**Background**

Builders of packaging and pick-and-place machines need a compact servo motor for axes that start and stop many times a minute. It is a brushless servo motor with a low-inertia rotor, a keyed shaft and built-in position feedback. The maker builds small electric motors on its own lines and will make 10,000 of this frame a year.

**Goals**

- 1 kW, 3.05 N m at stall, 7.91 N m peak, 3,500 rpm at most.
- Rotor inertia of 0.0001 kg m² or less.
- Bearing life of 20,000 hours at 3,500 rpm with 440 N radial load at the middle of the shaft extension and 150 N axial load either way. At 1,000 rpm the radial load may be 680 N.
- Mass of 4.2 kg or less.
- A shaft seal can be added later without opening the motor.
- A mid-priced product: cost counts, but not ahead of torque and life.

**Constraints**

- Mounting to IEC 60072 FF100: four M6 screws on a 100 mm circle and an 80 H7 recess 3 mm deep. Shaft extension 16 j6 × 40 mm with a 5 mm key and an M5 end thread.
- Room behind the mounting face, with the cable plugs mated: 170 mm long, 100 mm wide, 90 mm above the shaft axis and 50 mm below.
- A separate 230 V drive with a 325 V bus supplies three phases. It reads absolute position within one turn, 1,024 sine and cosine periods with a serial channel, and a winding temperature contact.
- The customers' cables end in bayonet plugs of shell size 16, one with 4 contacts for power and one with 19 for feedback.
- Air up to 40 °C, dusty but dry: IP50. No holding brake.
- All winding must be done by machine; the maker has no hand winders. New tooling must pay for itself at this volume.

**Design reasoning**

### What the shaft and the drive ask for

The radial load acts 20 mm ahead of the mounting face. With bearings centred 17 and 107.5 mm behind it, the front one carries 440 × 127.5/90.5 = 620 N at full speed, and 960 N at the 680 N load. The axial load is 150 N plus about 100 N of bearing preload.

Bending is worst just ahead of the front bearing: 680 N × 27.5 mm on a 17 mm diameter gives 39 MPa. Tripled for notches, that is under 120 MPa; 42CrMo4 bears 300 or more in rotating bending. Torque, inertia and heat therefore settle the design, not shaft strength.

### Thin rotor, separate teeth

| Choice | Taken | Alternative | Why it loses |
|---|---|---|---|
| Rotor | 37 mm over the magnets, 51 mm long | 46 × 33 mm, same torque | Inertia of core and magnets grows by (46/37)²; the total is about 0.00012 kg m² |
| Stator | Twelve separate teeth, wound in the open | Closed ring, wound by a needle through the slots | A 3 mm lane for the needle cuts each coil side from 51 to 39 mm²; lasting torque falls to 3.1 × √(39/51) = 2.7 N m |
| Body | Extruded housing between two cast ends | Housing and flange cast in one | 1.5° of draft over 104 mm leaves 2.7 mm a side to turn away, on a 4 mm wall |
| Connectors | Above the rear end, facing the shaft end | Facing rearward | The shell alone would end near 164 mm, and the plug would pass 170 mm |
| Front bearing | 6204 | 6203 | About 14,000 h |

### Torque from a 38.6 mm bore

Eight poles face twelve teeth. Each tooth carries 56 turns of 0.8 mm wire, and four coils in series make a phase. I estimate 0.085 Wb of linked flux with warm magnets. At 6.1 A amplitude this gives 1.5 × 4 × 0.085 × 6.1 = 3.1 N m. At 19.3 A, saturation should leave about 8.2 N m.

At 3,500 rpm the winding generates √3 × 4 × 367 × 0.085 = 216 V between leads, under the 325 V bus. Resistance adds 17 V at 6.1 A, and room is left for 14 mH a phase, twice what the 2,700 rpm limit below implies.

The magnets sit on flats of a laminated core under glass tape. The tape is 37.5 mm outside, which leaves a running gap of 0.55 mm. At top speed each 5.8 g magnet pulls outward with only 13 N.

Cogging repeats every 15°, so the two magnet rows stand 7.5° apart. One lamination serves both halves, because the second pack is turned over.

### Getting 90 W out of the winding

A phase has about 1.65 Ω when hot, so copper loss is 1.5 × 6.1² × 1.65 = 92 W. The welded stator ring is 80.10 mm across and the housing bore 80.00 mm. Heated to 200 °C, the bore grows by 0.33 mm and the ring slides in.

At 100 °C only about 0.03 mm of grip remains, 0.01 mm in the widest bore. Potting resin, keyed into a groove of the housing, therefore also holds the stator and carries heat from the end turns. Peak torque loads its front collar with under 0.1 MPa. A dog-point screw sets the stator's angle.

### Bearings that let the shaft grow

The front bearing is fixed in the flange, close to the load, so heat hardly moves the shaft extension. Its equivalent load is 0.46 × 620 + 1.6 × 250 = 690 N. With a rating of 12.8 kN the life is (12,800/690)³ million turns, or 30,000 h.

The rear 6202 slides in its seat against a wave spring. An O-ring keeps its outer ring from creeping. Both bearings have C3 clearance, because tight journals and a warm rotor use up the normal clearance.

The flange's bearing bore runs straight out to the front, so a 17 × 47 × 7 lip seal can be pushed in against the bearing's retaining ring. A 1 mm shim between ring and bearing leaves the seal 7.25 mm of depth. With a 2.5 mm support washer there it would have 5.75 mm, stand out 1.25 mm and rub on the hub.

### Feedback at the hot end

The encoder is a bought unit, clamped on the shaft's rear end by one screw. A flat steel flexure stops its body from turning but lets it follow run-out and shaft growth. Its slots allow 8° of adjustment each way.

### Pieces and how they are made

| Pieces | Material | Process | What it asks of the shape |
|---|---|---|---|
| Front flange, rear casting, rear cover, connector box | Aluminium A380 | Die cast, then machined at the fits | Draft, cored pockets, stock only on cut faces |
| Housing | Aluminium 6063-T6 | Extruded, sawn, bored | One outline over the whole length |
| Shaft | 42CrMo4 | Turned, milled, ground | Run-out for the wheel, all keyways in line |
| Stator and rotor laminations | M400-50A, 0.5 mm | Stamped, bonded in the die | Rounded corners at tooth root and bore tab |
| Tooth and terminal insulators | PPS-GF40 | Injection moulded | Gate on a peg hidden in the stack |
| Balance rings | Stainless 304 | Stamped, reamed | Flat discs |
| Flexure | Stainless 301 | Stamped | One flat outline |
| Dust caps | TPE | Injection moulded | No undercut |
| Gaskets | NBR sheet | Die cut | Metal stops set the squeeze |
| Connection board | FR4, heavy copper | Etched | Own corner for the thermal switch |

Bearings, magnets, encoder, receptacles, board connectors, retaining rings, O-rings and screws are bought.

### No loose wire on the line

The ring-shaped board joins the 24 coil ends, so nobody routes winding wire. Two keyed headers on it reach into windows in the rear casting. The connector box arrives wired and tested: three phase leads to one plug, the thermal switch lead to another, and the encoder lead to a third. Earth has its own screw on the rear casting.

### Assembly and service

1. Wind the teeth, weld the ring, solder the board, shrink on the housing and pot.
2. Build and balance the rotor, then press it into the flange with its bearing.
3. Fit the rear casting. Lower the rotor between centres, so the magnets cannot pull it aside.
4. Fit the wired box, latch the plugs, fit and zero the encoder, and close the cover.

The encoder can be changed through the rear cover with the motor in place, if the machine leaves room behind to draw it out. The flange's own screws lie under the mounting face, so bearing work means taking the motor off the machine.

### Check against the brief

| Target | Verdict |
|---|---|
| 3.05 N m at stall | To be tested; 3.1 estimated, a thin margin |
| 7.91 N m peak | To be tested; 8.2 estimated, and the bus voltage allows it only to about 2,700 rpm; the buyer must say whether that is enough |
| 1 kW, 3,500 rpm | Voltage suffices; heating to be tested |
| Inertia 0.0001 kg m² | Met: magnets 0.28, core 0.30, shaft 0.16, rest 0.12, total 0.86 × 10⁻⁴ |
| 20,000 h | Met for fatigue: 30,000 h at 3,500 rpm, more at 680 N and 1,000 rpm; grease life near 100 °C to be tested |
| 4.2 kg | Met: 3.7 kg |
| 170 × 100 mm, 90 above, 50 below | Met: 153 × 89.4 mm, 81.1 above, 44.7 below; plugs lie over the housing, and at 36 mm pitch reach 82.5 mm up at most |
| FF100 mounting and shaft | Mounting open: the pilot's lower limit is 0.002 mm below j6 and must be raised, or the buyer asked. Shaft met: it steps up to 17 mm for the seal at the mounting face, so a 16 mm hub has the full 40 mm; a step 3 mm ahead of the face would leave it 37 mm |
| Drive signals, plugs | Met with bought units: 1,024 periods, absolute in a turn; 4 and 19 contacts |
| Later shaft seal | Room met, once the key is drawn out: the seal lies 0.25 to 7.25 mm behind the mounting face and the shaft is 17 mm across from 0.5 to 7.5 mm, so the lip, well inside the seal's width, runs on the 17 mm. That land's h11, Ra 0.2 to 0.8 and 45 HRC aren't in the model yet |
| IP50, 40 °C air | To be tested |
| Machine winding | Met: each coil is wound on its own open tooth |
| No holding brake | Met: none fitted |
| Cost, tooling payback | Not costed; piece cost and tooling quotes for 10,000 a year are needed before release |

Weak spots still open:

- The encoder may reach 103 to 118 °C against its 120 °C rating. Measure it at full load; if it runs hotter, the lasting current or the encoder must change.
- The nitrile gaskets work near the top of their range; above 100 °C they must become FKM.
- Without the optional seal, only the front bearing's own seals keep dust out at the shaft. If the dust test fails, it must become standard.
- The platform under the connector box blocks a straight key to the upper two mounting screws, so they need an angled one.

design.py (build123d, millimetres) builds the pieces and their assembly, and ends with product, the parts list, where each made piece names the folder of its shop programs. Its other words: bodies: what moves as one, the first standing still; joins: how the copies of a body hold; joints: a tree, each at 0 in the pose drawn; flexible: thin and springy; cables: drawn only; order: each copy with the way it comes from, and how far; show: about six seconds of the product at work; stands: false if it is held, hung or bolted down; mounted: what a wall, door or bench holds; part_of: the larger machine; in_place: wound, tied or threaded where it sits; yearly: how many are made in a year; spec: the ratings, loads, sizes and flows of such a product; drives: what moves each axis; tolerances: datums, sizes and fits that matter, by piece. Part 1 of 2:

FILE: design.py
"""Low-inertia brushless servo motor: 100 mm frame, 1 kW, 3.05 N m, 3500 rpm, eight poles, twelve teeth.

Stations are measured along the shaft from the mounting face, heights from the shaft's axis.
Round pieces are built with Z along the shaft toward the rear and Y up.
"""
from functools import cache
from math import cos, hypot, radians, sin, tan

from build123d import *


# Front flange, IEC 60072 FF100
FLANGE, FLANGE_R, FLANGE_T = 89.4, 5, 9.9
AXIS_HEIGHT = FLANGE / 2
BOLT_CIRCLE, BOLT_HOLE = 100, 7
PILOT_D, PILOT_H, PILOT_EDGE = 80, 2.8, 0.8
POCKET_IN, POCKET_OUT, POCKET_FLOOR, SPOKE = 26, 37, 6.7, 8
PAD_CIRCLE, PAD_ANGLE, PAD_D, MARK_D, MARK_DEPTH = 68, 13, 6.6, 5, 0.4
NOTCH_FLOOR, NOTCH_R, NOTCH_FROM, NOTCH_TO = 5.6, 3.6, 14.2, 28.6
FRONT_HUB_D, FRONT_HUB_END, LIP_D = 55, 26.5, 41
WEB, WEBS, RIB_STEP, BAY_IN, BAY_OUT = 2.4, 8, 2, 29, 34.6  # ribs on the inner side
SPOKE_CORE_AT, SPOKE_CORE_W, SPOKE_CORE_FLOOR = (31.6, 33.2), 4.9, 0
RIM_CORE_R, RIM_CORE_AT, RIM_CORE_ARC, RIM_CORE_W, RIM_CORE_DEPTH = 41.4, 17, 62, 2.6, 6
RIB_CORE_AT, RIB_CORE_D = (40.4, 24.8), 4.6

# Casting practice
STOCK, DRAFT, CORE_DRAFT, CAST_R = 0.4, 1.5, 3, 0.8
M3_CLEAR, M3_TAP, M4_TAP, M5_TAP = 3.4, 2.5, 3.3, 4.2
LEAD_IN = 0.5
EDGE_BREAK = 0.3  # chamfer on the cut edges that a hand meets

# Housing
HOUSING, HOUSING_END = 88, 114
HOUSING_L = HOUSING_END - FLANGE_T
RIB_EDGE, RELIEF_R = 28.3, 7
GROOVE = (9.5, 15, 16.5, 19)  # edge, floor, floor, edge
GROOVE_DEPTH = 2.5
PORT = (40, 23.5)  # screw holes in the ribs: across the side, along the side
FRONT_PORTS = [(-PORT[0], PORT[1]), (PORT[1], PORT[0]), (PORT[0], -PORT[1]), (-PORT[1], -PORT[0])]
REAR_PORT = 39  # leaves a wall round the long screws in the rear casting
REAR_PORTS = [(PORT[1], REAR_PORT), (-PORT[1], REAR_PORT), (-REAR_PORT, -PORT[1]), (REAR_PORT, -PORT[1])]
PORT_THREAD, PORT_DRILL = 10, 12
FRONT_REGISTER, STATOR_SEAT, REAR_REGISTER = 78.5, 80, 80.5
ANCHOR_AT, ANCHOR_W, ANCHOR_D = 30, 3, 80  # groove in the bore that the resin fills
LOCATOR_AT, LOCATOR_ASIDE, LOCATOR_L, LOCATOR_SUNK = 84, 10.3, 6, 0.2  # dog-point screw in the underside that clocks the stator
SPIGOT_L, SPIGOT_PLAY, SPIGOT_WALL = 7, 0.04, 3.6
CORD, SEAL_GROOVE_W, SEAL_GROOVE_H, SEAL_AT = 1.5, 2, 1.2, 3.5
FRONT_ORING, REAR_ORING = 76, 78

# Shaft; the extension is IEC 60072 16 j6 x 40 with a DIN 6885 key and a tapped M5 centre
SHAFT_D, SHAFT_OUT, SHAFT_STEP = 16, 40, 0
RELIEF_L, RELIEF_DEPTH = 3, 0.2  # run-out for the grinding wheel, ahead of the step
SEAL_LAND, SEAL_LAND_END = 17, 7.5  # for the optional 17 x 47 x 7 lip seal, which stops on the bore's retaining ring, wholly behind the mounting face
KEY, KEY_L, KEYWAY_W, KEYWAY_DEPTH, KEYWAY_L = 5, 25, 4.97, 3, 33  # a 5 h9 key in the middle of a 5 P9 keyway's band
END_THREAD, END_DRILL, END_SINK = 12.5, 16, 7
COLLAR_D, COLLAR_L, WAIST_D = 25.6, 3, 23
CORE_SEAT, NECK_D, TAIL_D, STUB_D, STUB_L = 20, 19.6, 14, 10, 12
STUB_THREAD, STUB_DRILL, STUB_SINK, ROOT_R = 9, 12, 5.5, 0.4
CORE_KEYWAY, CORE_KEYWAY_DEPTH, STUB_FLAT, STUB_FLAT_L = 4, 1.2, 4, 9  # both in line with the key
JOURNAL_FIT, CORE_FIT, STATOR_FIT, SEAT_PLAY = 0.01, 0.02, 0.1, 0.02  # on the diameter

# Bearings: bore, outside, width, outside of the inner ring
FRONT_BEARING, FRONT_BEARING_AT = (20, 47, 14, 28.6), 10  # 6204, fixed
REAR_BEARING, REAR_BEARING_AT = (15, 35, 11, 21.4), 102  # 6202, floating
BORE_RING_D, BORE_RING_T, SHAFT_RING_D, SHAFT_RING_T, RING_PLAY = 49.5, 1.75, 19, 1.2, 0.1  # DIN 472 and DIN 471
SUPPORT_RING, SHIM = (46.8, 37, 1), (34.8, 25, 0.5)  # DIN 988: outside, bore, thickness
BORE_RING_AT = FRONT_BEARING_AT - SUPPORT_RING[2] - BORE_RING_T
CREEP_RING_AT = REAR_BEARING_AT + REAR_BEARING[2] / 2  # an O-ring in the seat centres the floating ring and keeps it from creeping
WAVE_OUT, WAVE_IN, WAVE_T, WAVE_H, WAVES = 34.4, 27.6, 0.46, 2, 3

# Stator
TEETH, TOOTH_PHASE = 12, 15
SHEET, SHEETS, STACK_AT = 0.5, 102, 37
STACK = SHEET * SHEETS
STACK_END, STACK_MIDDLE = STACK_AT + STACK, STACK_AT + STACK / 2
STATOR_BORE, TOOTH_W, SLOT_MOUTH, TIP_BACK, YOKE_IN = 38.6, 5.6, 3, 21, 35
TONGUE_AT, TONGUE_D, JIG_NOTCH_W, JIG_NOTCH_FLOOR = 37.8, 1.5, 2.6, 38.7
WELD_RELIEF_R, WELD_RELIEF = 1.6, 0.55  # the seam's bead stays under the fitted diameter
SLOT_SLOPE = tan(radians(180 / TEETH))
PAPER, PAPER_GAP, PAPER_LAP, PAPER_OVER = 0.25, 0.05, 3.5, 2.5  # slot liner: thickness, to the slot's middle, lap of its flaps, past each end of the stack
SADDLE, SADDLE_WALL, INSULATOR_DRAFT = 3.5, 1.3, 0.6
INNER_CHEEK, OUTER_CHEEK, INSULATOR_FOOT = (1.1, 10.3, 6.3), (1.2, 17.8, 10), (3.3, 11.6, 1.3)  # radial, across, high
DOWEL_AT, DOWEL_HOLE, DOWEL_D, DOWEL_L = (37, 2.6), 1.6, 1.5, 2.5  # two pegs of each insulator stand in the stack; the gate is on the tip of one, so its vestige lies free in the stack's hole
PIN_AT, PIN_D, PIN_FIT, PIN_L, PIN_SUNK = (36.6, 4), 1.2, 0.01, 9, 3.7  # terminal pins: radius, to each side
POST_D, POST_H, PEG_D, PEG_L = 2.8, 12.5, 1.8, 3.8  # the board lies on the posts; their pegs enter it before the pins do
COIL_SET, COIL_GAP, COIL_R, WIRE, TURNS = 0.3, 0.6, 1, 0.8, 56  # there is room for 62 turns of grade 2 wire, 0.884 over the enamel
COIL_IN, COIL_OUT = TIP_BACK + COIL_SET, YOKE_IN - COIL_SET
BOARD_OUT, BOARD_IN, BOARD_T, PIN_HOLE, PEG_HOLE, HOLE_PLAY = 78, 47, 1.6, 1.6, 2.1, 0.3
BOARD_AT = STACK_END + POST_H
POTTING_BORE, POTTING_MOUTH, POTTING_FRONT, POTTING_RIM, POTTING_OVER, BOND = 39.4, 44.6, 9, 11, 3, 0.02

# The board's two headers reach through windows of the rear casting
POWER = {"r": 29.5, "angle": 75, "size": (7.4, 19), "poles": 3, "pitch": 5.7, "pin": 1.5}
THERMAL = {"r": 29, "angle": 120, "size": (4.6, 6), "poles": 2, "pitch": 2.5, "pin": 0.6}
HEADER_H, HEADER_WALL, HEADER_TAIL, NOSE_L, NOSE_PLAY, BARB, GRIP_L, WINDOW_PLAY = 14.8, 0.8, 2.6, 8, 0.1, 0.4, 6, 0.8
HEADER_AT = BOARD_AT + BOARD_T
SWITCH, SWITCH_R, SLEEVE_T = (2.4, 5, 5), 25.6, 0.5  # it hangs under the board, in the valley between two coils

# Rotor
POLES, SKEW = 8, 7.5
CORE_FLATS, NIB_W, NIB_R, LIGHT_HOLE, LIGHT_CIRCLE = 31, 1.2, 17.5, 3, 25.6
CORE_BORE, TAB_W, TAB_H = 20.05, 3.9, 1
MAGNET_D, MAGNET_W, MAGNET_L, BAND_T = 37, 11.4, 25, 0.25
MAGNET_PLAY = STACK / 2 - MAGNET_L  # the dies stack to height by adding or dropping a sheet, so a pack is within 0.25
BALANCE_D, BALANCE_T = 32, 3

# Rear casting
REAR_L, REAR_DRAFT, REAR_R = 36, 0.8, 1
REAR_W, REAR_ROUND, SHOULDER, EAR = 86.4, 85.6, 19.5, 28
PLATFORM_W, PLATFORM = 68, 45.5
CHEEK = (-20, -13, 8, 15)  # the flat that fades out along each side
CHEEK_DRAFT = 2.2
WALL, ROOM_D, ROOM_DRAFT, REAR_HUB_D, REAR_HUB_L, SHAFT_HOLE = 4, 74, 1.8, 42, 13, 27
SPRING_FLOOR = REAR_BEARING_AT + REAR_BEARING[2] + WAVE_H + SHIM[2] - HOUSING_END
HATCH_W, HATCH_FROM, HATCH_TO = 39, 8.5, 29.5  # opening under the connector box
SAVER_AT, SAVER_W, SAVER_FROM, SAVER_TO, SAVER_FLOOR = 28.8, 4.8, 4, 22.5, 30  # cored pockets
EARTH_AT, EARTH_SEAT, EARTH_W, LUG_T, LUG_REACH, LUG_H = 24.5, 42.5, 9.2, 0.8, 8.5, 8
EARTH_BEND = (14.5, 60)  # way of the earth lead
COVER_D, COVER_T, COVER_PLAY, COVER_CIRCLE, COVER_RIB, COVER_STEP, BOSS_D = 79.4, 2.5, 0.6, 66, 56, 71.2, 6.6
LOBES, LOBE_D, LOBE_ROOM = [(-34, -15), (34, -15)], 12, 7.4  # the room and its cover reach toward the lower ears
DIMPLE_AT, DIMPLE_D, DIMPLE_DEPTH, BOSS_CORE_R, BOSS_CORE = (29.6, 33.2), 4, 11, 34, 11  # cored under the box's foot screws and the cover's bosses
GASKET_T, GASKET_GAP, GASKET_W, WASHER_T = 1, 0.8, 3, 0.5
COVER_SEAT = REAR_L - COVER_T - GASKET_GAP
SCREW_THREAD, SCREW_DRILL = 6, 7.5  # blind M3 holes

# Encoder
ENCODER_D, ENCODER_L, HUB_AT, HUB_WEB = 50, 19, 119, 4
ENCODER_HOLE, ENCODER_BOSS_D, ENCODER_BOSS = (-9, 18), 6.4, 1.7  # the bosses leave the flexure free to move 1.3 each way along the shaft
FLEXURE_SEAT, FLEXURE_CIRCLE, PAD_ARC, PAD_CUTTER = 7, 60, 24, 10
FLEXURE_T, FLEXURE_OUT, FLEXURE_IN, STRUT_W, EYE_D = 0.8, 30, 16, 5, 7.2
LINK_W, LINK_AT, LINK_SLIT, WING_ROOT, WING_W, WING_END, WING_ARC = 1.6, 20, 1.4, 5, 18, 34, 16
FLEXURE_AT = HOUSING_END + FLEXURE_SEAT
ENCODER_AT = FLEXURE_AT + FLEXURE_T + ENCODER_BOSS
PLUG, PLUG_AT, PLUG_FIT, LEAD_LEVEL = (10.6, 6, 6.5), (-9, 14, 14), 0.04, 16.5  # sunk in the encoder's back; its lead leaves through a channel
POWER_WIRE, SWITCH_LEAD, ENCODER_LEAD, LEAD_BEND = 2.1, 2.2, 3.4, 6.8

# Connector box, built with X along the shaft and Z up from its foot
BOX_FOOT = PLATFORM + GASKET_GAP
BOX_H, BOX_DEPTH, BOX_R, BOX_DRAFT = 34.2, 11.5, 4, 0.8
FOOT_L, FOOT_T, FOOT_R = 35.6, 2.5, 2
HOOD_L, HOOD_W, HOOD_FRONT, HOOD_REAR, HOOD_R = 31.5, 47, 32, 23.5, 3
BOX_WALL, BOX_FRONT, BOX_BORE = 2.5, 8, 25.6
TOP_SCREW, TOP_SINK_D, TOP_SINK = 4.6, 6, 2.4
TOP_THREAD, TOP_DRILL, PLATE_THREAD, PLATE_DRILL = 8.4, 9.6, 4.8, 5.8
FOOT_SCREW = (31.5, 29.3)
STOP_D, STOP_PLAY, FRONT_STOP = 7, 0.2, 5.9  # feet on which the box's screws clamp metal to metal
STOPS = [(FRONT_STOP, 0), *[(FOOT_SCREW[0], side * FOOT_SCREW[1]) for side in (-1, 1)]]

# Receptacles with the bayonet shell and hole pattern of MIL-DTL-26482 size 16, and their caps
PORT_PITCH, PORT_HEIGHT = 36, 64.5
PLATE, PLATE_T, PLATE_R, PLATE_HOLES, PLATE_HOLE = 31, 2.3, 3, 24.6, 3.2
SHELL_D, SHELL_L, SHELL_BORE, BACK_D, BACK_L, INSERT_D, INSERT_L = 25.4, 11.5, 22.3, 24.1, 8, 18, 11.2
PORT_ORING, PORT_SEAT = 26, 29.2
CONTACT_PITCH = 7
CAP_D, CAP_L, CAP_WALL, CAP_R, CAP_CONE, CAP_STANDOFF = 30.6, 17, 2.9, 5, 14, 2.6
PIP_D, PIP_H = 3, 0.6  # the point on each cap

BASE = (Align.CENTER, Align.CENTER, Align.MIN)
HANG = (Align.CENTER, Align.CENTER, Align.MAX)


def polar(r, angle):
    return r * cos(radians(angle)), r * sin(radians(angle))


def both_sides(x, y, *z):
    return [(x, side * y, *z) for side in (-1, 1)]


def turned(place, angle):
    return tuple(Vector(place).rotate(Axis.Z, angle))[:2]


def lean(height, angle):
    """How far a face with that draft moves over that height."""
    return height * tan(radians(angle))


def section(*points):
    """A half section for a revolve about Z: corners (r, z), or (r, z, fillet radius)."""
    with BuildSketch(Plane.XZ) as half:
        Polygon(*[p[:2] for p in points], align=None)
        for r, z, *radius in points:
            if radius:
                fillet(half.vertices().sort_by_distance((r, z, 0))[0], radius[0])
    return half.sketch


def corners(sketch):
    """The vertices at which an outline has a kink."""
    def ways(v):
        return [e % end for e in sketch.edges() for end in (0, 1) if (e @ end - Vector(v)).length < 1e-5]
    return [v for v in sketch.vertices() if len(t := ways(v)) == 2 and abs(t[0].dot(t[1])) < 0.99]


def flat_at(part, plane):
    """The largest face of the part that lies in that plane."""
    return part.faces().filter_by(plane).filter_by(lambda f: abs(plane.to_local_coords(f.center()).Z) < 1e-4).sort_by(SortBy.AREA)[-1]


def widest_mouth(face):
    return face.inner_wires().sort_by(SortBy.LENGTH)[-1]


def arc_slot(radius, middle, arc, width):
    with BuildSketch() as slot:
        with BuildLine(mode=Mode.PRIVATE) as path:
            CenterArc((0, 0), radius, middle - arc / 2, arc)
        SlotArc(path.edge(), width)
    return slot.sketch


def blind_hole(d, drill, thread, depth):
    """A tapped hole from Z = 0 downward, with the drill's point."""
    with BuildPart() as hole:
        revolve(section((0, 0), (d / 2, 0), (d / 2, -thread), (drill / 2, -thread), (drill / 2, -depth), (0, -depth - lean(drill / 2, 20))), Axis.Z)
    return hole.part


def spigot_cut(register, face, way):
    """What the lathe takes off round a spigot that stands from its face along way."""
    r, root = (register - SPIGOT_PLAY) / 2, register / 2 - SEAL_GROOVE_H
    near, far = SEAL_AT - SEAL_GROOVE_W / 2, SEAL_AT + SEAL_GROOVE_W / 2
    outline = [(FLANGE, 0), (r, 0), (r, near), (root, near), (root, far), (r, far), (r, SPIGOT_L - LEAD_IN), (r - 2 * LEAD_IN, SPIGOT_L + LEAD_IN), (FLANGE, SPIGOT_L + LEAD_IN)]
    return section(*[(x, face + way * z) for x, z in outline])


# ---------------------------------------------------------------- castings and housing

def flange_pocket():
    """One of four pockets between the spokes; an ejector pad stands on both sides of each spoke."""
    along, aside = polar(PAD_CIRCLE / 2, PAD_ANGLE)
    with BuildPart() as pocket:
        with BuildSketch(Plane.XY.offset(-PILOT_H - STOCK)) as mouth:
            Circle(POCKET_OUT)
            Circle(POCKET_IN, mode=Mode.SUBTRACT)
            for angle in (45, -45):
                Rectangle(FLANGE, SPOKE, rotation=angle, mode=Mode.SUBTRACT)
            with PolarLocations(along + PAD_D / 2, 4, 45):
                RectangleRounded(2 * PAD_D, 2 * aside + PAD_D, PAD_D / 2, mode=Mode.SUBTRACT)
            Polygon((0, 0), (FLANGE, FLANGE), (-FLANGE, FLANGE), align=None, mode=Mode.INTERSECT)
            fillet(corners(mouth.sketch_local), 1.5)
        extrude(amount=POCKET_FLOOR + PILOT_H + STOCK, taper=CORE_DRAFT)
        fillet(pocket.edges().group_by(Axis.Z)[-1], 0.7)
    return pocket.part


def flange_notch():
    """Room for a screw's head in the flange's edge."""
    with BuildPart() as notch:
        with BuildSketch(Plane.XY.offset(-STOCK)) as mouth:
            Polygon((-FLANGE / 2 - 2, NOTCH_FROM - 1.8), (-PORT[0] + NOTCH_R, PORT[1] - 1.8), (-PORT[0] + NOTCH_R, NOTCH_TO - 1.2), (-FLANGE / 2 - 2, NOTCH_TO + 0.3), align=None)
            fillet(mouth.vertices().group_by(Axis.X)[-1], NOTCH_R - 0.2)
        extrude(amount=NOTCH_FLOOR + STOCK, dir=(0, 0, 1), taper=2)
    return notch.part


def flange_bay():
    """The hollow between two ribs of the inner side."""
    with BuildPart() as bay:
        with BuildSketch(Plane.XY.offset(FLANGE_T + SPIGOT_L - RIB_STEP).reverse()) as mouth:
            Circle(BAY_OUT)
            Circle(BAY_IN, mode=Mode.SUBTRACT)
            Polygon((0, 0), polar(FLANGE, -180 / WEBS), polar(FLANGE, 180 / WEBS), align=None, mode=Mode.INTERSECT)
            for side in (-1, 1):
                Rectangle(FLANGE, WEB, rotation=side * 180 / WEBS, mode=Mode.SUBTRACT)
            fillet(mouth.vertices(), 1.8)
        extrude(amount=SPIGOT_L - RIB_STEP, taper=CORE_DRAFT + 1)
        fillet(bay.edges().group_by(Axis.Z)[0], CAST_R)
    return bay.part


def flange_cores():
    """Hollows cored from the inner side: behind the spokes and their pads, and under the housing's wall and ribs."""
    mouth = Plane.XY.offset(FLANGE_T + SPIGOT_L).reverse()
    with BuildPart() as cores:
        with BuildSketch(mouth):
            with PolarLocations(SPOKE_CORE_AT[0], 4, 45):
                SlotCenterToCenter(2 * (SPOKE_CORE_AT[1] - SPOKE_CORE_AT[0]) - 1, SPOKE_CORE_W)
        extrude(amount=FLANGE_T + SPIGOT_L - SPOKE_CORE_FLOOR, taper=CORE_DRAFT)
        with BuildSketch(mouth):
            for angle in range(45, 360, 90):
                add(arc_slot(SPOKE_CORE_AT[1], angle, 2 * PAD_ANGLE - 4, SPOKE_CORE_W - 0.4))
        extrude(amount=FLANGE_T + SPIGOT_L - SPOKE_CORE_FLOOR, taper=CORE_DRAFT)
        with BuildSketch(Plane.XY.offset(FLANGE_T + STOCK).reverse()):
            for angle in range(0, 360, 90):
                add(arc_slot(RIM_CORE_R, angle - RIM_CORE_AT, RIM_CORE_ARC, RIM_CORE_W))
                with Locations(Vector(RIB_CORE_AT[0], -RIB_CORE_AT[1]).rotate(Axis.Z, angle)):
                    Circle(RIB_CORE_D / 2)
        extrude(amount=RIM_CORE_DEPTH, taper=CORE_DRAFT + 1)
        fillet([e for floor in cores.faces().filter_by(Axis.Z) if floor.center().Z < FLANGE_T for e in floor.edges()], 0.6)
    return cores.part


@cache
def flange_casting():
    front, back, pilot = -PILOT_H - STOCK, FLANGE_T + STOCK, PILOT_D / 2 + STOCK
    seat, lip_at = FRONT_BEARING[1] / 2 - 0.3, FRONT_BEARING_AT + FRONT_BEARING[2] - STOCK
    spigot, spigot_end = FRONT_REGISTER / 2 + STOCK, FLANGE_T + SPIGOT_L
    spigot_in, rib_top = FRONT_REGISTER / 2 - SPIGOT_WALL, spigot_end - RIB_STEP
    with BuildPart() as casting:
        with BuildSketch(Plane.XY.offset(back).reverse()):
            RectangleRounded(FLANGE, FLANGE, FLANGE_R)
        extrude(amount=back + STOCK, taper=DRAFT)
        revolve(section((0, front), (pilot, front), (pilot + lean(PILOT_H, DRAFT), -STOCK, CAST_R), (pilot + 2, -STOCK), (pilot + 2, 0), (0, 0)), Axis.Z)
        # inner side: spigot, bearing hub and the ribs between them
        revolve(section((0, FLANGE_T), (spigot + lean(SPIGOT_L, DRAFT), FLANGE_T), (spigot, spigot_end),
                        (spigot_in, spigot_end), (spigot_in - lean(RIB_STEP, CORE_DRAFT), rib_top, CAST_R), (FRONT_HUB_D / 2 + lean(FRONT_HUB_END - rib_top, CORE_DRAFT), rib_top, CAST_R),
                        (FRONT_HUB_D / 2, FRONT_HUB_END, 1), (0, FRONT_HUB_END)), Axis.Z)
        with PolarLocations(0, WEBS):
            add(flange_bay(), mode=Mode.SUBTRACT)
        # the cored bore
        revolve(section((0, front), (seat, front), (seat - lean(lip_at - front, DRAFT), lip_at, CAST_R), (LIP_D / 2, lip_at),
                        (LIP_D / 2 + lean(FRONT_HUB_END - lip_at, CORE_DRAFT), FRONT_HUB_END), (0, FRONT_HUB_END)), Axis.Z, mode=Mode.SUBTRACT)
        with PolarLocations(0, 4):
            add(flange_pocket(), mode=Mode.SUBTRACT)
            add(flange_notch(), mode=Mode.SUBTRACT)
        add(flange_cores(), mode=Mode.SUBTRACT)
        # marks of the ejector pins
        pads = [polar(PAD_CIRCLE / 2, 45 + 90 * k + side * PAD_ANGLE) for k in range(4) for side in (-1, 1)]
        with BuildSketch(Plane.XY.offset(front)):
            with Locations(*pads):
                Circle(MARK_D / 2)
        extrude(amount=STOCK + MARK_DEPTH, taper=10, mode=Mode.SUBTRACT)
        with BuildSketch(Plane.XY.offset(-STOCK)):
            with PolarLocations(BOLT_CIRCLE / 2, 4, 45):
                Circle(BOLT_HOLE / 2 - 0.2)
        extrude(amount=back + STOCK, taper=CORE_DRAFT, mode=Mode.SUBTRACT)
    return casting.part


def pocket_mouths(flange):
    return flat_at(flange, Plane.XY.offset(-PILOT_H)).inner_wires().filter_by(lambda w: not w.edges()[0].is_closed)


def make_front_flange():
    pilot, seat = PILOT_D / 2, (FRONT_BEARING[1] + SEAT_PLAY) / 2
    groove_at, groove_end, lip_at = BORE_RING_AT - RING_PLAY, BORE_RING_AT + BORE_RING_T, FRONT_BEARING_AT + FRONT_BEARING[2]
    with BuildPart() as flange:
        add(flange_casting())
        # mounting face, pilot, ring groove and the one bore for seal and bearing are turned in one clamping
        revolve(section((0, -PILOT_H - 1), (FLANGE, -PILOT_H - 1), (FLANGE, 0), (pilot, 0), (pilot, -PILOT_H + PILOT_EDGE), (pilot - PILOT_EDGE, -PILOT_H),
                        (seat + 0.3, -PILOT_H), (seat, -PILOT_H + 0.3), (seat, groove_at), (BORE_RING_D / 2, groove_at), (BORE_RING_D / 2, groove_end), (seat, groove_end),
                        (seat, lip_at), (0, lip_at)), Axis.Z, mode=Mode.SUBTRACT)
        revolve(spigot_cut(FRONT_REGISTER, FLANGE_T, 1), Axis.Z, mode=Mode.SUBTRACT)
        with PolarLocations(BOLT_CIRCLE / 2, 4, 45):
            Hole(BOLT_HOLE / 2)
        with Locations(*FRONT_PORTS):
            Hole(M3_CLEAR / 2)
        # edges that a hand meets: rim and mounting holes on both faces, mouths of the pockets
        for level in (0, FLANGE_T):
            chamfer(flat_at(flange, Plane.XY.offset(level)).outer_wire().edges(), EDGE_BREAK)
        chamfer(flange.edges().filter_by(GeomType.CIRCLE).filter_by(lambda e: abs(e.radius - BOLT_HOLE / 2) < 1e-4), EDGE_BREAK)
        chamfer(pocket_mouths(flange).edges(), EDGE_BREAK)
    return flange.part


def housing_profile():
    half = HOUSING / 2
    with BuildSketch() as profile:
        Rectangle(HOUSING, HOUSING)
        with GridLocations(2 * RIB_EDGE + half, 2 * RIB_EDGE + half, 2, 2):
            RectangleRounded(half, half, RELIEF_R, mode=Mode.SUBTRACT)
        fillet([v for v in profile.vertices() if max(abs(v.X), abs(v.Y)) > half - 0.1], 1)
        with BuildSketch(mode=Mode.PRIVATE) as groove:
            Polygon((half, GROOVE[0]), (half, GROOVE[3]), (half - GROOVE_DEPTH, GROOVE[2]), (half - GROOVE_DEPTH, GROOVE[1]), align=None)
            mirror(about=Plane.XZ)
            mirror(about=Plane.YZ)
        add(groove.sketch, mode=Mode.SUBTRACT)
        fillet([v for v in profile.vertices() if abs(v.Y) < GROOVE[3] + 0.1], 0.6)
    return profile.sketch


def make_housing():
    front, seat, rear = FRONT_REGISTER / 2, STATOR_SEAT / 2, REAR_REGISTER / 2
    shoulder, seat_end = STACK_AT - FLANGE_T, STACK_END - FLANGE_T + 1
    with BuildPart() as housing:
        extrude(housing_profile(), amount=HOUSING_L, dir=(0, 0, 1))
        revolve(section((0, 0), (front + LEAD_IN, 0), (front, 2 * LEAD_IN), (front, shoulder), (seat, shoulder), (seat, seat_end), (rear, seat_end + 1),
                        (rear, HOUSING_L - 2 * LEAD_IN), (rear + LEAD_IN, HOUSING_L), (0, HOUSING_L)), Axis.Z, mode=Mode.SUBTRACT)
        with Locations((0, 0, ANCHOR_AT - FLANGE_T)):
            Cylinder(ANCHOR_D / 2, ANCHOR_W, align=BASE, mode=Mode.SUBTRACT)
        port = blind_hole(3, M3_TAP, PORT_THREAD, PORT_DRILL)
        with Locations(*[Location((x, y, 0), (180, 0, 0)) for x, y in FRONT_PORTS], *[(x, y, HOUSING_L) for x, y in REAR_PORTS]):
            add(port, mode=Mode.SUBTRACT)
        with Locations(upward(-HOUSING / 2) * Pos(LOCATOR_ASIDE, FLANGE_T - LOCATOR_AT)):
            Cylinder(1.5, LOCATOR_L + 1, align=BASE, mode=Mode.SUBTRACT)
        # the rear rim stands clear of the casting, where a hand meets it; the flange shields the front one
        chamfer(flat_at(housing, Plane.XY.offset(HOUSING_L)).outer_wire().edges(), EDGE_BREAK)
    return housing.part


def upward(height):
    """The level plane at that height above the axis, with its X across and its Y toward the shaft end."""
    return Plane((0, height, 0), x_dir=(1, 0, 0), z_dir=(0, 1, 0))


@cache
def rear_slide():
    """The hatch and the two pockets that a slide cores from above."""
    top = PLATFORM + 2
    with BuildPart() as cores:
        with BuildSketch(upward(top).reverse()):
            with Locations((0, (HATCH_FROM + HATCH_TO) / 2)):
                RectangleRounded(HATCH_W, HATCH_TO - HATCH_FROM, 2.5)
        extrude(amount=top - SAVER_FLOOR + 1, taper=2)
        with BuildSketch(upward(EARTH_SEAT + STOCK).reverse()):
            with Locations((0, EARTH_AT + EARTH_W / 2)):
                SlotCenterToCenter(EARTH_W, EARTH_W, rotation=90)
        extrude(amount=EARTH_SEAT - SAVER_FLOOR + 2, taper=-2, mode=Mode.SUBTRACT)
        with BuildSketch(upward(top).reverse()):
            with Locations(*[(side * SAVER_AT, (SAVER_FROM + SAVER_TO) / 2) for side in (-1, 1)]):
                SlotOverall(SAVER_TO - SAVER_FROM, SAVER_W, rotation=90)
        extrude(amount=top - SAVER_FLOOR, taper=2.2)
        fillet(cores.edges(Select.LAST).group_by(Axis.Y)[0], CAST_R)
    return cores.part


@cache
def rear_room():
    """The encoder's room with its screw bosses and pads, cored from the rear."""
    seat = COVER_SEAT + STOCK
    with BuildPart() as room:
        with BuildSketch(Plane.XY.offset(seat).reverse()) as mouth:
            Circle(ROOM_D / 2)
            with Locations(*[(x, -y) for x, y in LOBES]):
                Circle(LOBE_ROOM / 2)
            with PolarLocations(COVER_CIRCLE / 2 + 3, 4, 45):
                SlotCenterToCenter(6, BOSS_D, mode=Mode.SUBTRACT)
            fillet(corners(mouth.sketch_local), 2)
        extrude(amount=seat - WALL, taper=ROOM_DRAFT)
        with BuildSketch(Plane.XY.offset(WALL - 1)):
            with PolarLocations(FLEXURE_CIRCLE / 2 + 4, 2):
                RectangleRounded(16, 12, 3)
        extrude(amount=FLEXURE_SEAT + STOCK - WALL + 1, taper=10, mode=Mode.SUBTRACT)
        fillet(room.edges().group_by(Axis.Z)[0], CAST_R)
        for centre, d in (((0, 0), COVER_D + COVER_PLAY), *[(lobe, LOBE_D) for lobe in LOBES]):
            with Locations(centre):
                add(revolve(section((0, seat), (d / 2 - STOCK - 0.15, seat, CAST_R), (d / 2 - STOCK, REAR_L), (0, REAR_L)), Axis.Z, mode=Mode.PRIVATE))
    return room.part


def rear_pins():
    """The holes of the four long screws as cored, by a tapered pin from each half of the die, and the hollow roots of the cover's bosses."""
    mouth, waist = M3_CLEAR / 2 - 0.02, M3_CLEAR / 2 - 0.42
    with BuildPart() as pins:
        with Locations(*REAR_PORTS):
            add(revolve(section((0, -STOCK), (mouth, -STOCK), (waist, REAR_L / 2), (mouth, REAR_L), (0, REAR_L)), Axis.Z, mode=Mode.PRIVATE))
        with PolarLocations(BOSS_CORE_R, 4, 45):
            add(revolve(section((0, -2), (DIMPLE_D / 2, -2), (DIMPLE_D / 2 - lean(BOSS_CORE + 2, CORE_DRAFT), BOSS_CORE, CAST_R), (0, BOSS_CORE)), Axis.Z, mode=Mode.PRIVATE))
    return pins.part


@cache
def rear_casting():
    top = PLATFORM + STOCK + lean(REAR_L, REAR_DRAFT) - 0.1
    spigot, spigot_in = REAR_REGISTER / 2 + STOCK, REAR_REGISTER / 2 - SPIGOT_WALL
    seat, floor = REAR_BEARING[1] / 2 - STOCK, SPRING_FLOOR - STOCK
    with BuildPart() as casting:
        with BuildSketch(Plane.XY.offset(-STOCK)) as outline:
            Circle(REAR_ROUND / 2)
            with Locations((0, (SHOULDER - EAR) / 2)):
                RectangleRounded(REAR_W, SHOULDER + EAR, 3)
            with Locations((0, top / 2)):
                Rectangle(PLATFORM_W + 0.4, top)
            fillet([v for v in outline.vertices() if abs(hypot(v.X, v.Y) - REAR_ROUND / 2) < 0.01 and v.Y < top - 1 and abs(v.Y) > 1], 3)
            fillet(outline.vertices().group_by(Axis.Y)[-1], 1.6)
        extrude(amount=REAR_L + STOCK, taper=REAR_DRAFT)
        fillet(casting.edges().group_by(Axis.Z)[-1], REAR_R)
        with BuildSketch(Plane.XY.offset(-STOCK)):
            Polygon((ROOM_D / 2 + 2, CHEEK[0]), (REAR_W / 2 - 0.3, CHEEK[0]), (HOUSING / 2, CHEEK[1]), (HOUSING / 2, CHEEK[2]), (REAR_W / 2 - 0.3, CHEEK[3]), (ROOM_D / 2 + 2, CHEEK[3]), align=None)
            mirror(about=Plane.YZ)
        extrude(amount=REAR_L - 2, dir=(0, 0, 1), taper=CHEEK_DRAFT)
        # spigot and bearing hub reach into the housing
        revolve(section((0, 0), (spigot + 1.5, 0), (spigot + 1.5, -STOCK), (spigot + lean(SPIGOT_L, DRAFT), -STOCK, CAST_R), (spigot, -SPIGOT_L), (spigot_in, -SPIGOT_L), (spigot_in - lean(SPIGOT_L, CORE_DRAFT), -STOCK, 1),
                        (REAR_HUB_D / 2 + lean(REAR_HUB_L, CORE_DRAFT), -STOCK, 1.5), (REAR_HUB_D / 2, -REAR_HUB_L, 1), (0, -REAR_HUB_L)), Axis.Z)
        revolve(section((0, -REAR_HUB_L), (seat, -REAR_HUB_L), (seat - lean(REAR_HUB_L, 2), floor, CAST_R), (SHAFT_HOLE / 2, floor), (SHAFT_HOLE / 2 + lean(WALL, CORE_DRAFT), WALL), (0, WALL)), Axis.Z, mode=Mode.SUBTRACT)
        add(rear_room(), mode=Mode.SUBTRACT)
        add(rear_slide(), mode=Mode.SUBTRACT)
        add(rear_pins(), mode=Mode.SUBTRACT)
        with BuildSketch(Plane.XY.offset(REAR_L).reverse()):
            with Locations(*[(side * DIMPLE_AT[0], -DIMPLE_AT[1]) for side in (-1, 1)]):
                Circle(DIMPLE_D / 2)
        extrude(amount=DIMPLE_DEPTH, taper=CORE_DRAFT + 0.5, mode=Mode.SUBTRACT)
        for header in (POWER, THERMAL):
            with BuildSketch(Plane.XY.offset(-STOCK)):
                with PolarLocations(header["r"], 1, header["angle"]):
                    RectangleRounded(*[side + 2 * WINDOW_PLAY for side in header["size"]], 1.5)
            extrude(amount=WALL + STOCK + CAST_R, taper=-CORE_DRAFT, mode=Mode.SUBTRACT)
    return casting.part


def make_rear_casting():
    seat, floor = (REAR_BEARING[1] + SEAT_PLAY) / 2, SPRING_FLOOR
    with BuildPart() as rear:
        add(rear_casting())
        # face, spigot and bearing seat are turned in one clamping
        revolve(spigot_cut(REAR_REGISTER, 0, -1), Axis.Z, mode=Mode.SUBTRACT)
        revolve(section((0, -REAR_HUB_L), (seat + LEAD_IN, -REAR_HUB_L), (seat, -REAR_HUB_L + LEAD_IN), (seat, floor), (0, floor)), Axis.Z, mode=Mode.SUBTRACT)
        with Locations((0, 0, CREEP_RING_AT - HOUSING_END)):
            Cylinder(REAR_BEARING[1] / 2 + SEAL_GROOVE_H, SEAL_GROOVE_W, mode=Mode.SUBTRACT)
        # from the rear: seat of the cover, pads of the flexure, screw holes
        with Locations((0, 0, COVER_SEAT)):
            Cylinder((COVER_D + COVER_PLAY) / 2, REAR_L, align=BASE, mode=Mode.SUBTRACT)
            with Locations(*LOBES):
                Cylinder(LOBE_D / 2, REAR_L, align=BASE, mode=Mode.SUBTRACT)
            with PolarLocations(COVER_CIRCLE / 2, 4, 45):
                add(blind_hole(3, M3_TAP, SCREW_THREAD, SCREW_DRILL), mode=Mode.SUBTRACT)
        with Locations((0, 0, FLEXURE_SEAT)):
            with PolarLocations(FLEXURE_CIRCLE / 2, 2):
                Cylinder(1.5, FLEXURE_SEAT + 1, align=HANG, mode=Mode.SUBTRACT)
        with BuildSketch(Plane.XY.offset(FLEXURE_SEAT)):
            for middle in (0, 180):
                add(arc_slot(FLEXURE_CIRCLE / 2, middle, PAD_ARC, PAD_CUTTER))
        extrude(amount=2, mode=Mode.SUBTRACT)
        with Locations(*REAR_PORTS):
            Hole(M3_CLEAR / 2)
        # from above: platform, holes of the box, seat and hole of the earth screw
        with Locations(upward(PLATFORM)):
            Box(2 * PLATFORM_W, 2 * REAR_L + 2, 2, align=BASE, mode=Mode.SUBTRACT)
            with Locations(*[(side * FOOT_SCREW[1], -FOOT_SCREW[0]) for side in (-1, 1)]):
                add(blind_hole(3, M3_TAP, SCREW_THREAD, SCREW_DRILL), mode=Mode.SUBTRACT)
            with Locations((0, -TOP_SCREW)):
                add(blind_hole(3, M3_TAP, TOP_THREAD, TOP_DRILL), mode=Mode.SUBTRACT)
        with Locations(upward(EARTH_SEAT) * Pos(0, -EARTH_AT)):
            Cylinder(PAD_CUTTER / 2, PLATFORM - EARTH_SEAT, align=BASE, mode=Mode.SUBTRACT)
            Cylinder(2, EARTH_W, align=HANG, mode=Mode.SUBTRACT)
        # edges that a hand meets: rim of the front face, mouth of the cover's seat
        chamfer(flat_at(rear, Plane.XY).outer_wire().edges(), EDGE_BREAK)
        chamfer(widest_mouth(flat_at(rear, Plane.XY.offset(REAR_L))).edges(), EDGE_BREAK)
    return rear.part


def hood(inset, start):
    """The tapered body behind the connectors, from X = start to the rear; with an inset, the room in it."""
    half, rise = PLATFORM_W / 2 - 0.3, (HOOD_FRONT - HOOD_REAR) / (HOOD_L - BOX_DEPTH)
    plan = [(start, half - inset), (BOX_DEPTH - 0.5 - inset / 4, half - inset), (HOOD_L - inset, HOOD_W / 2 - 0.6 * inset)]
    with BuildPart() as body:
        with BuildSketch(Plane.XY.offset(-STOCK)) as foot:
            Polygon(*[(x, -y) for x, y in plan], *plan[::-1], align=None)
            fillet(foot.vertices().group_by(Axis.X)[-1], HOOD_R + 1.5 - inset / 2)
        extrude(amount=BOX_H - 1.1 * inset + STOCK - 0.5, taper=1.8 if inset else BOX_DRAFT + 0.4)
        split(bisect_by=Plane((BOX_DEPTH, 0, HOOD_FRONT - inset), z_dir=(rise, 0, 1)), keep=Keep.BOTTOM)
        slope = max(body.faces().filter_by(lambda f: f.normal_at().Z > 0.5), key=lambda f: f.area)
        fillet(slope.edges().filter_by(lambda e: e.center().X > BOX_DEPTH + 1), HOOD_R - inset / 2 - 0.5)
    return body.part


def box_room():
    with BuildPart() as room:
        add(hood(BOX_WALL, BOX_FRONT - 0.5))
        extrude(room.faces().sort_by(Axis.Z)[0], amount=GASKET_GAP)
    return room.part


def box_bores():
    with BuildPart() as bores:
        with BuildSketch(Plane.YZ.offset(-STOCK)):
            with Locations(*[(side * PORT_PITCH / 2, PORT_HEIGHT - BOX_FOOT) for side in (-1, 1)]):
                Circle(BOX_BORE / 2)
        extrude(amount=BOX_FRONT + 1.2, taper=CORE_DRAFT)
    return bores.part


@cache
def box_casting():
    half, top = PLATFORM_W / 2, PLATFORM_W / 2 - lean(BOX_H, BOX_DRAFT)
    with BuildPart() as casting:
        with BuildSketch(Plane.YZ.offset(-STOCK)) as face:
            Polygon((-half, -STOCK), (half, -STOCK), (top, BOX_H), (-top, BOX_H), align=None)
            fillet(face.vertices().group_by(Axis.Y)[-1], BOX_R)
        extrude(amount=BOX_DEPTH + STOCK + 1)
        split(bisect_by=Plane((BOX_DEPTH, 0, BOX_H / 2), z_dir=(1, 0, lean(1, DRAFT))), keep=Keep.BOTTOM)
        with BuildSketch(Plane.XY.offset(-STOCK)) as foot:
            with Locations((BOX_DEPTH - 2, 0)):
                Rectangle(FOOT_L - BOX_DEPTH + 2, PLATFORM_W, align=(Align.MIN, Align.CENTER))
            fillet(foot.vertices().group_by(Axis.X)[-1], FOOT_R)
        extrude(amount=FOOT_T + STOCK, taper=CORE_DRAFT)
        add(hood(0, BOX_DEPTH - 2))
        fillet(casting.edges(Select.NEW).filter_by(lambda e: abs(e.center().Z - FOOT_T) < 0.01 and e.center().X > BOX_DEPTH + 2), CAST_R)
        with BuildSketch(Plane.XY.offset(-STOCK).reverse()):
            with Locations(*STOPS):
                Circle(STOP_D / 2 + STOCK)
        extrude(amount=GASKET_GAP, taper=CORE_DRAFT)
        add(box_room(), mode=Mode.SUBTRACT)
        add(box_bores(), mode=Mode.SUBTRACT)
    return casting.part


RECEPTACLE_SCREWS = [(side * PORT_PITCH / 2 + a * PLATE_HOLES / 2, PORT_HEIGHT + b * PLATE_HOLES / 2) for side in (-1, 1) for a in (-1, 1) for b in (-1, 1)]


def make_connector_box():
    with BuildPart() as box:
        add(box_casting())
        split(bisect_by=Plane.XY.offset(-GASKET_GAP), keep=Keep.TOP)
        with BuildSketch():
            Rectangle(2 * PLATFORM_W, 2 * PLATFORM_W)
            with Locations(*STOPS):
                Circle(STOP_D / 2, mode=Mode.SUBTRACT)
        extrude(amount=-GASKET_GAP, mode=Mode.SUBTRACT)
        split(bisect_by=Plane.YZ, keep=Keep.TOP)
        with BuildSketch(Plane.YZ):
            with Locations(*[(side * PORT_PITCH / 2, PORT_HEIGHT - BOX_FOOT) for side in (-1, 1)]):
                Circle(PORT_SEAT / 2)
        extrude(amount=SEAL_GROOVE_H, mode=Mode.SUBTRACT)
        with Locations(*[Plane((0, y, z - BOX_FOOT), z_dir=(-1, 0, 0)) for y, z in RECEPTACLE_SCREWS]):
            add(blind_hole(3, M3_TAP, PLATE_THREAD, PLATE_DRILL), mode=Mode.SUBTRACT)
        with Locations((TOP_SCREW, 0, BOX_H)):
            CounterBoreHole(M3_CLEAR / 2, TOP_SINK_D / 2, TOP_SINK)
        with Locations(*[(FOOT_SCREW[0], side * FOOT_SCREW[1], FOOT_T) for side in (-1, 1)]):
            Hole(M3_CLEAR / 2, FOOT_T + GASKET_GAP)
        # edges that a hand meets: rims of the connector face and the underside, mouth of the counterbore
        chamfer([e for plane in (Plane.YZ, Plane.XY) for e in flat_at(box, plane).outer_wire().edges()], EDGE_BREAK)
        chamfer(widest_mouth(flat_at(box, Plane.XY.offset(BOX_H))).edges(), EDGE_BREAK)
    return box.part


def cover_outline():
    with BuildSketch() as outline:
        Circle(COVER_D / 2)
        with Locations(*LOBES):
            Circle((LOBE_D - COVER_PLAY) / 2)
        fillet(corners(outline.sketch), 1)
    return outline.sketch


@cache
def cover_casting():
    rib, step, land, crest = COVER_RIB / 2, COVER_STEP / 2 + STOCK, -GASKET_GAP - STOCK, -COVER_T
    with BuildPart() as casting:
        with BuildSketch(Plane.XY.offset(-STOCK)):
            add(cover_outline())
        extrude(amount=COVER_T + STOCK, taper=CORE_DRAFT)
        fillet(casting.edges().group_by(Axis.Z)[-1], 0.8)
        revolve(section((0, -STOCK), (step + 0.1, -STOCK), (step, land), (rib - 0.1, land), (rib - 0.3, crest), (0, crest)), Axis.Z)
        revolve(section((0, 0), (rib - 2.7, 0, CAST_R), (rib - 2.4, crest), (0, crest)), Axis.Z, mode=Mode.SUBTRACT)
    return casting.part


def make_rear_cover():
    with BuildPart() as cover:
        add(cover_casting())
        # the step lands on the four bosses and so sets the gasket's squeeze
        revolve(section((COVER_RIB / 2, -GASKET_GAP), (COVER_STEP / 2, -GASKET_GAP), (COVER_STEP / 2, 0), (COVER_D, 0), (COVER_D, -COVER_T), (COVER_RIB / 2, -COVER_T)), Axis.Z, mode=Mode.SUBTRACT)
        with PolarLocations(COVER_CIRCLE / 2, 4, 45):
            Hole(M3_CLEAR / 2)
    return cover.part


def cap_profile(inset):
    r, length = CAP_D / 2 - inset, CAP_L - inset
    shoulder = length - lean(r, CAP_CONE)
    return [(r, 0), (r - lean(shoulder, 1), shoulder, CAP_R - inset), (2.5, length - lean(2.5, CAP_CONE) + 0.3, 8), (0, length - lean(2.5, CAP_CONE) + 0.3)]


def cap_inside():
    """It grips the receptacle's shell 2.4 % under size, behind a lead-in."""
    (r, _), *rest = cap_profile(CAP_WALL)
    return [(r + 2 * LEAD_IN, 0), (r, 3 * LEAD_IN), *rest]


def make_dust_cap():
    with BuildPart() as cap:
        root = CAP_L - lean(PIP_D / 2, CAP_CONE)
        revolve(section(*cap_profile(0)[:2], (PIP_D / 2, root, 2), (PIP_D / 4, root + PIP_H, 1), (0, root + PIP_H), *cap_inside()[::-1]), Axis.Z)
    return cap.part


# ---------------------------------------------------------------- rotor

def make_shaft():
    out, collar, seat, neck = SHAFT_D / 2, COLLAR_D / 2, (CORE_SEAT + CORE_FIT) / 2, NECK_D / 2
    front, rear = (FRONT_BEARING[0] + JOURNAL_FIT) / 2, (REAR_BEARING[0] + JOURNAL_FIT) / 2
    groove_at, collar_at, collar_end = FRONT_BEARING_AT - SHAFT_RING_T - RING_PLAY, FRONT_BEARING_AT + FRONT_BEARING[2], STACK_AT - BALANCE_T
    seat_end, journal_end, end = STACK_END + BALANCE_T + 1, REAR_BEARING_AT + REAR_BEARING[2], HUB_AT + STUB_L
    with BuildPart() as shaft:
        revolve(section((0, -SHAFT_OUT), (out - LEAD_IN, -SHAFT_OUT), (out, -SHAFT_OUT + LEAD_IN),
                        (out, SHAFT_STEP - RELIEF_L), (out - RELIEF_DEPTH, SHAFT_STEP - RELIEF_L + 1), (out - RELIEF_DEPTH, SHAFT_STEP - RELIEF_DEPTH), (SEAL_LAND / 2, SHAFT_STEP + LEAD_IN),
                        (SEAL_LAND / 2, SEAL_LAND_END), (front - LEAD_IN, SEAL_LAND_END), (front, SEAL_LAND_END + LEAD_IN),
                        (front, groove_at), (SHAFT_RING_D / 2, groove_at), (SHAFT_RING_D / 2, FRONT_BEARING_AT), (front, FRONT_BEARING_AT),
                        (front, collar_at, ROOT_R), (collar, collar_at), (collar, collar_at + COLLAR_L), (WAIST_D / 2, collar_at + 2 * COLLAR_L),
                        (WAIST_D / 2, collar_end), (seat, collar_end, ROOT_R), (seat, seat_end), (neck, seat_end + 1),
                        (neck, REAR_BEARING_AT), (rear, REAR_BEARING_AT, ROOT_R), (rear, journal_end), (TAIL_D / 2, journal_end + 1), (TAIL_D / 2, HUB_AT),
                        ((STUB_D - SEAT_PLAY) / 2, HUB_AT, ROOT_R), ((STUB_D - SEAT_PLAY) / 2, end - LEAD_IN), (STUB_D / 2 - LEAD_IN, end), (0, end)), Axis.Z)
        with BuildSketch(Plane.XZ.offset(out - KEYWAY_DEPTH)):
            with Locations((0, -SHAFT_OUT)):
                SlotOverall(2 * KEYWAY_L, KEYWAY_W, rotation=90)
        extrude(amount=KEY, mode=Mode.SUBTRACT)
        with BuildSketch(Plane.XZ.offset(CORE_SEAT / 2 - CORE_KEYWAY_DEPTH)):
            with Locations((0, (STACK_AT + journal_end) / 2)):
                SlotCenterToCenter(journal_end - STACK_AT, CORE_KEYWAY, rotation=90)
        extrude(amount=CORE_KEYWAY, mode=Mode.SUBTRACT)
        with Locations((0, -STUB_FLAT, end)):
            Box(STUB_D, STUB_D, STUB_FLAT_L, align=(Align.CENTER, Align.MAX, Align.MAX), mode=Mode.SUBTRACT)
        with Locations(Location((0, 0, -SHAFT_OUT), (180, 0, 0))):
            add(blind_hole(5, M5_TAP, END_THREAD, END_DRILL), mode=Mode.SUBTRACT)
            Cone(0, END_SINK / 2, END_SINK / 2 / tan(radians(30)), align=HANG, mode=Mode.SUBTRACT)
        with Locations((0, 0, end)):
            add(blind_hole(4, M4_TAP, STUB_THREAD, STUB_DRILL), mode=Mode.SUBTRACT)
            Cone(0, STUB_SINK / 2, STUB_SINK / 2 / tan(radians(30)), align=HANG, mode=Mode.SUBTRACT)
    return shaft.part


def rotor_outline():
    """Eight flats for the magnets, with a nib between each two that places them."""
    with BuildSketch() as outline:
        RegularPolygon(CORE_FLATS / 2, POLES, major_radius=False, rotation=180 / POLES)
        with PolarLocations(NIB_R - 1, POLES, 180 / POLES):
            RectangleRounded(2, NIB_W, SHEET / 2)
    return outline.sketch


def rotor_bore():
    """Its tab lies half the skew off a pole, so the second pack, turned over on the same keyway, has the whole skew."""
    with BuildSketch() as bore:
        Circle(CORE_BORE / 2)
        with PolarLocations(CORE_SEAT / 2, 1, SKEW / 2 - 90):
            Rectangle(2 * TAB_H, TAB_W, mode=Mode.SUBTRACT)
        fillet(corners(bore.sketch), SHEET / 2)
    return bore.sketch

def make_rotor_lamination():
    with BuildPart() as lamination:
        extrude(rotor_outline(), amount=SHEET)
        extrude(rotor_bore(), amount=SHEET, both=True, mode=Mode.SUBTRACT)
        with PolarLocations(LIGHT_CIRCLE / 2, POLES):
            Hole(LIGHT_HOLE / 2)
    return lamination.part


def make_magnet():
    with BuildPart() as magnet:
        with BuildSketch():
            Circle(MAGNET_D / 2)
            with Locations((CORE_FLATS / 2, 0)):
                Rectangle(MAGNET_D, MAGNET_W, align=(Align.MIN, Align.CENTER), mode=Mode.INTERSECT)
        extrude(amount=MAGNET_L)
    return magnet.part


def ring(outside, inside, length):
    with BuildPart() as tube:
        Cylinder(outside / 2, length, align=BASE)
        Hole(inside / 2)
    return tube.part


def make_magnet_band():
    return ring(MAGNET_D + 2 * BAND_T, MAGNET_D, STACK - MAGNET_PLAY)


def make_balance_ring():
    with BuildPart() as disc:
        add(ring(BALANCE_D, CORE_SEAT, BALANCE_T))
        chamfer(disc.edges().group_by(Axis.Z)[0].sort_by(SortBy.RADIUS)[0], LEAD_IN)
    return disc.part


# ---------------------------------------------------------------- stator

def slot_outline():
    """One slot about the X axis, between the two teeth beside it."""
    mouth = TIP_BACK * SLOT_SLOPE - SLOT_MOUTH / 2 / cos(radians(180 / TEETH))
    side = [Vector(p).rotate(Axis.Z, -180 / TEETH) for p in ((TIP_BACK, mouth), (TIP_BACK, TOOTH_W / 2), (YOKE_IN, TOOTH_W / 2))]
    side = [(STATOR_BORE / 2 - 1, -SLOT_MOUTH / 2), *[(p.X, p.Y) for p in side]]
    with BuildSketch() as slot:
        Polygon(*side, (hypot(YOKE_IN, YOKE_IN * SLOT_SLOPE), 0), *[(x, -y) for x, y in side[::-1]], align=None)
        fillet([v for v in slot.vertices() if abs(v.Y) > SLOT_MOUTH], SHEET / 2)
    return slot.sketch


def make_segment_lamination():
    """One sheet of one tooth with its share of the yoke; its tongue lies in the groove of the next."""
    half, outside = 180 / TEETH, (STATOR_SEAT + STATOR_FIT) / 2
    with BuildPart() as lamination:
        with BuildSketch():
            Circle(outside)
            Polygon((0, 0), polar(STATOR_SEAT, -half), polar(STATOR_SEAT, half), align=None, mode=Mode.INTERSECT)
            Circle(STATOR_BORE / 2, mode=Mode.SUBTRACT)
            with PolarLocations(0, 2, -half, 4 * half):
                add(slot_outline(), mode=Mode.SUBTRACT)
            with Locations(polar(TONGUE_AT, half)):
                Circle(TONGUE_D / 2)
            with Locations(polar(TONGUE_AT, -half)):
                Circle(TONGUE_D / 2, mode=Mode.SUBTRACT)
            with PolarLocations(outside + WELD_RELIEF_R - WELD_RELIEF, 2, -half, 4 * half):
                Circle(WELD_RELIEF_R, mode=Mode.SUBTRACT)
            with Locations((JIG_NOTCH_FLOOR, 0)):  # for the winder, the welding jig and the housing's locating screw
                RectangleRounded(JIG_NOTCH_W, JIG_NOTCH_W, SHEET / 2, align=(Align.MIN, Align.CENTER), mode=Mode.SUBTRACT)
            with Locations(*both_sides(*DOWEL_AT)):
                Circle(DOWEL_HOLE / 2, mode=Mode.SUBTRACT)
        extrude(amount=SHEET)
    return lamination.part


def slot_side(x, gap):
    """How far from the middle of its tooth a thing may reach at x, and keep that gap to the middle of the slot."""
    return x * SLOT_SLOPE - gap


def make_slot_liner():
    """It lines tooth, yoke and tip. After winding its two flaps are folded over the coil, so each slot has two papers between its phases."""
    near, far, flank, layer = TIP_BACK, YOKE_IN, TOOTH_W / 2, PAPER / cos(radians(180 / TEETH))

    def flap(x, layers):
        return x, slot_side(x, PAPER_GAP + layers * layer)

    with BuildPart() as liner:
        with BuildSketch() as fold:
            Polygon((near, flank), (far, flank), flap(far, 0), flap(near, 0), flap(near, 1), flap(far - PAPER, 1), (far - PAPER, flank + PAPER), (near + PAPER, flank + PAPER),
                    flap(near + PAPER, 2.1), flap(near + PAPER_LAP, 2.1), flap(near + PAPER_LAP, 1.1), flap(near, 1.1), align=None)
            fillet(fold.vertices().group_by(Axis.Y)[0], PAPER + 0.1)
        extrude(amount=STACK / 2 + PAPER_OVER, both=True)
    return liner.part


def saddle_core():
    with BuildPart() as core:
        with BuildSketch():
            with Locations(((TIP_BACK + YOKE_IN) / 2, 0)):
                RectangleRounded(YOKE_IN - TIP_BACK - SADDLE_WALL, TOOTH_W - 2 * SADDLE_WALL, 0.8)
        extrude(amount=SADDLE - SADDLE_WALL, taper=CORE_DRAFT)
        fillet(core.edges().group_by(Axis.Z)[-1], 0.4)
    return core.part


@cache
def insulator_body(terminals):
    """The end of a tooth: a saddle between two cheeks. With terminals, the foot rises to a block with a post and peg for the board."""
    foot = (*INSULATOR_FOOT[:2], OUTER_CHEEK[2]) if terminals else INSULATOR_FOOT
    with BuildPart() as body:
        with BuildSketch(Plane.YZ.offset(TIP_BACK - INNER_CHEEK[0] / 2)) as saddle:
            Trapezoid(TOOTH_W, SADDLE, 90 - INSULATOR_DRAFT, align=(Align.CENTER, Align.MIN))
            fillet(saddle.vertices().group_by(Axis.Y)[-1], COIL_R - 0.2)
        extrude(amount=YOKE_IN - TIP_BACK + INNER_CHEEK[0])
        for start, (thick, wide, high) in ((TIP_BACK - INNER_CHEEK[0], INNER_CHEEK), (YOKE_IN, OUTER_CHEEK), (YOKE_IN, foot)):
            with BuildSketch():
                with Locations((start, 0)):
                    RectangleRounded(thick, wide, 0.4, align=(Align.MIN, Align.CENTER))
            extrude(amount=high, taper=INSULATOR_DRAFT)
        if terminals:
            with Locations((PIN_AT[0], 0, OUTER_CHEEK[2])):
                Cone(POST_D / 2, POST_D / 2 - 0.05, POST_H - OUTER_CHEEK[2], align=BASE)
            with Locations((PIN_AT[0], 0, POST_H)):
                add(revolve(section((0, 0), (PEG_D / 2, 0), (PEG_D / 2 - 0.05, BOARD_T), (PEG_D / 4, PEG_L), (0, PEG_L)), Axis.Z, mode=Mode.PRIVATE))
    return body.part


def make_tooth_insulator(terminals=False):
    with BuildPart() as insulator:
        add(insulator_body(terminals))
        add(saddle_core(), mode=Mode.SUBTRACT)
        with Locations(*both_sides(*DOWEL_AT)):
            Cylinder(DOWEL_D / 2, DOWEL_L, align=HANG)
        chamfer(insulator.edges().group_by(Axis.Z)[0], 0.3)
        if terminals:
            with Locations(*both_sides(*PIN_AT, OUTER_CHEEK[2])):
                Cylinder((PIN_D - PIN_FIT) / 2, PIN_SUNK, align=HANG, mode=Mode.SUBTRACT)
    return insulator.part


def make_terminal_insulator():
    return make_tooth_insulator(terminals=True)


def make_terminal_pin():
    with BuildPart() as pin:
        Cylinder(PIN_D / 2, PIN_L, align=BASE)
        chamfer(pin.edges().filter_by(GeomType.CIRCLE), 0.4)
    return pin.part


def coil_build(x):
    """Thickness of the winding at x: it fills its half of the slot."""
    return slot_side(x, COIL_GAP) - TOOTH_W / 2 - COIL_SET


@cache
def coil_hull():
    """A coil's outside about the middle of the stack. Its two ends pass over the cheek and are wrapped twice round their pins."""
    level, rise, bend = STACK / 2 + OUTER_CHEEK[2] + WIRE, COIL_OUT - 1.2, 1
    with BuildPart() as hull:
        for x in (COIL_IN, COIL_OUT):
            with BuildSketch(Plane.YZ.offset(x)):
                RectangleRounded(TOOTH_W + 2 * (COIL_SET + coil_build(x)), STACK + 2 * (SADDLE + coil_build(x)), COIL_R + coil_build(x))
        loft(ruled=True)
        for x, y in both_sides(*PIN_AT):
            with BuildLine() as way:
                FilletPolyline((rise, y, STACK / 2 + SADDLE + 1), (rise, y, level), (x, y, level), radius=bend)
            with BuildSketch(Plane(way.line @ 0)):
                Circle(WIRE / 2)
            sweep()
            with Locations((x, y, level + 0.1)):
                Cylinder(PIN_D / 2 + WIRE, 2 * WIRE)
    return hull.part


def make_coil():
    with BuildPart() as coil:
        add(coil_hull())
        with BuildSketch(Plane.YZ):
            RectangleRounded(TOOTH_W + 2 * COIL_SET, STACK + 2 * SADDLE, COIL_R)
        extrude(amount=STATOR_SEAT, mode=Mode.SUBTRACT)
        with Locations(*both_sides(*PIN_AT)):
            Hole(PIN_D / 2 + BOND)
    return coil.part


def pins_of(header):
    """Where a header's pins stand, about its own middle."""
    return [(0, (k - (header["poles"] - 1) / 2) * header["pitch"]) for k in range(header["poles"])]


def on_board(header, r=None):
    """The same places on the board; with r, on another radius."""
    return [turned((r or header["r"], y), header["angle"]) for _, y in pins_of(header)]


def make_thermal_switch():
    with BuildPart() as switch:
        Box(*SWITCH, align=HANG)
        fillet(switch.edges().filter_by(Axis.X).group_by(Axis.Z)[0], 0.6)
        with Locations(*pins_of(THERMAL)):
            Cylinder(THERMAL["pin"] / 2, HEADER_TAIL, align=BASE)
    return switch.part


def sleeve_hull():
    with BuildPart() as hull:
        Box(SWITCH[0] + 2 * SLEEVE_T, SWITCH[1] + 2 * SLEEVE_T, SWITCH[2] + SLEEVE_T, align=HANG)
        fillet(hull.edges().filter_by(Axis.X).group_by(Axis.Z)[0], 0.6 + SLEEVE_T)
    return hull.part


def make_switch_sleeve():
    with BuildPart() as sleeve:
        add(sleeve_hull())
        add(make_thermal_switch(), mode=Mode.SUBTRACT)
    return sleeve.part


TOOTH_ANGLES = [TOOTH_PHASE + k * 360 / TEETH for k in range(TEETH)]


def coil_ends(angle):
    """Where the two pins of the coil on that tooth come through the board."""
    return [turned(place, angle) for place in both_sides(*PIN_AT)]
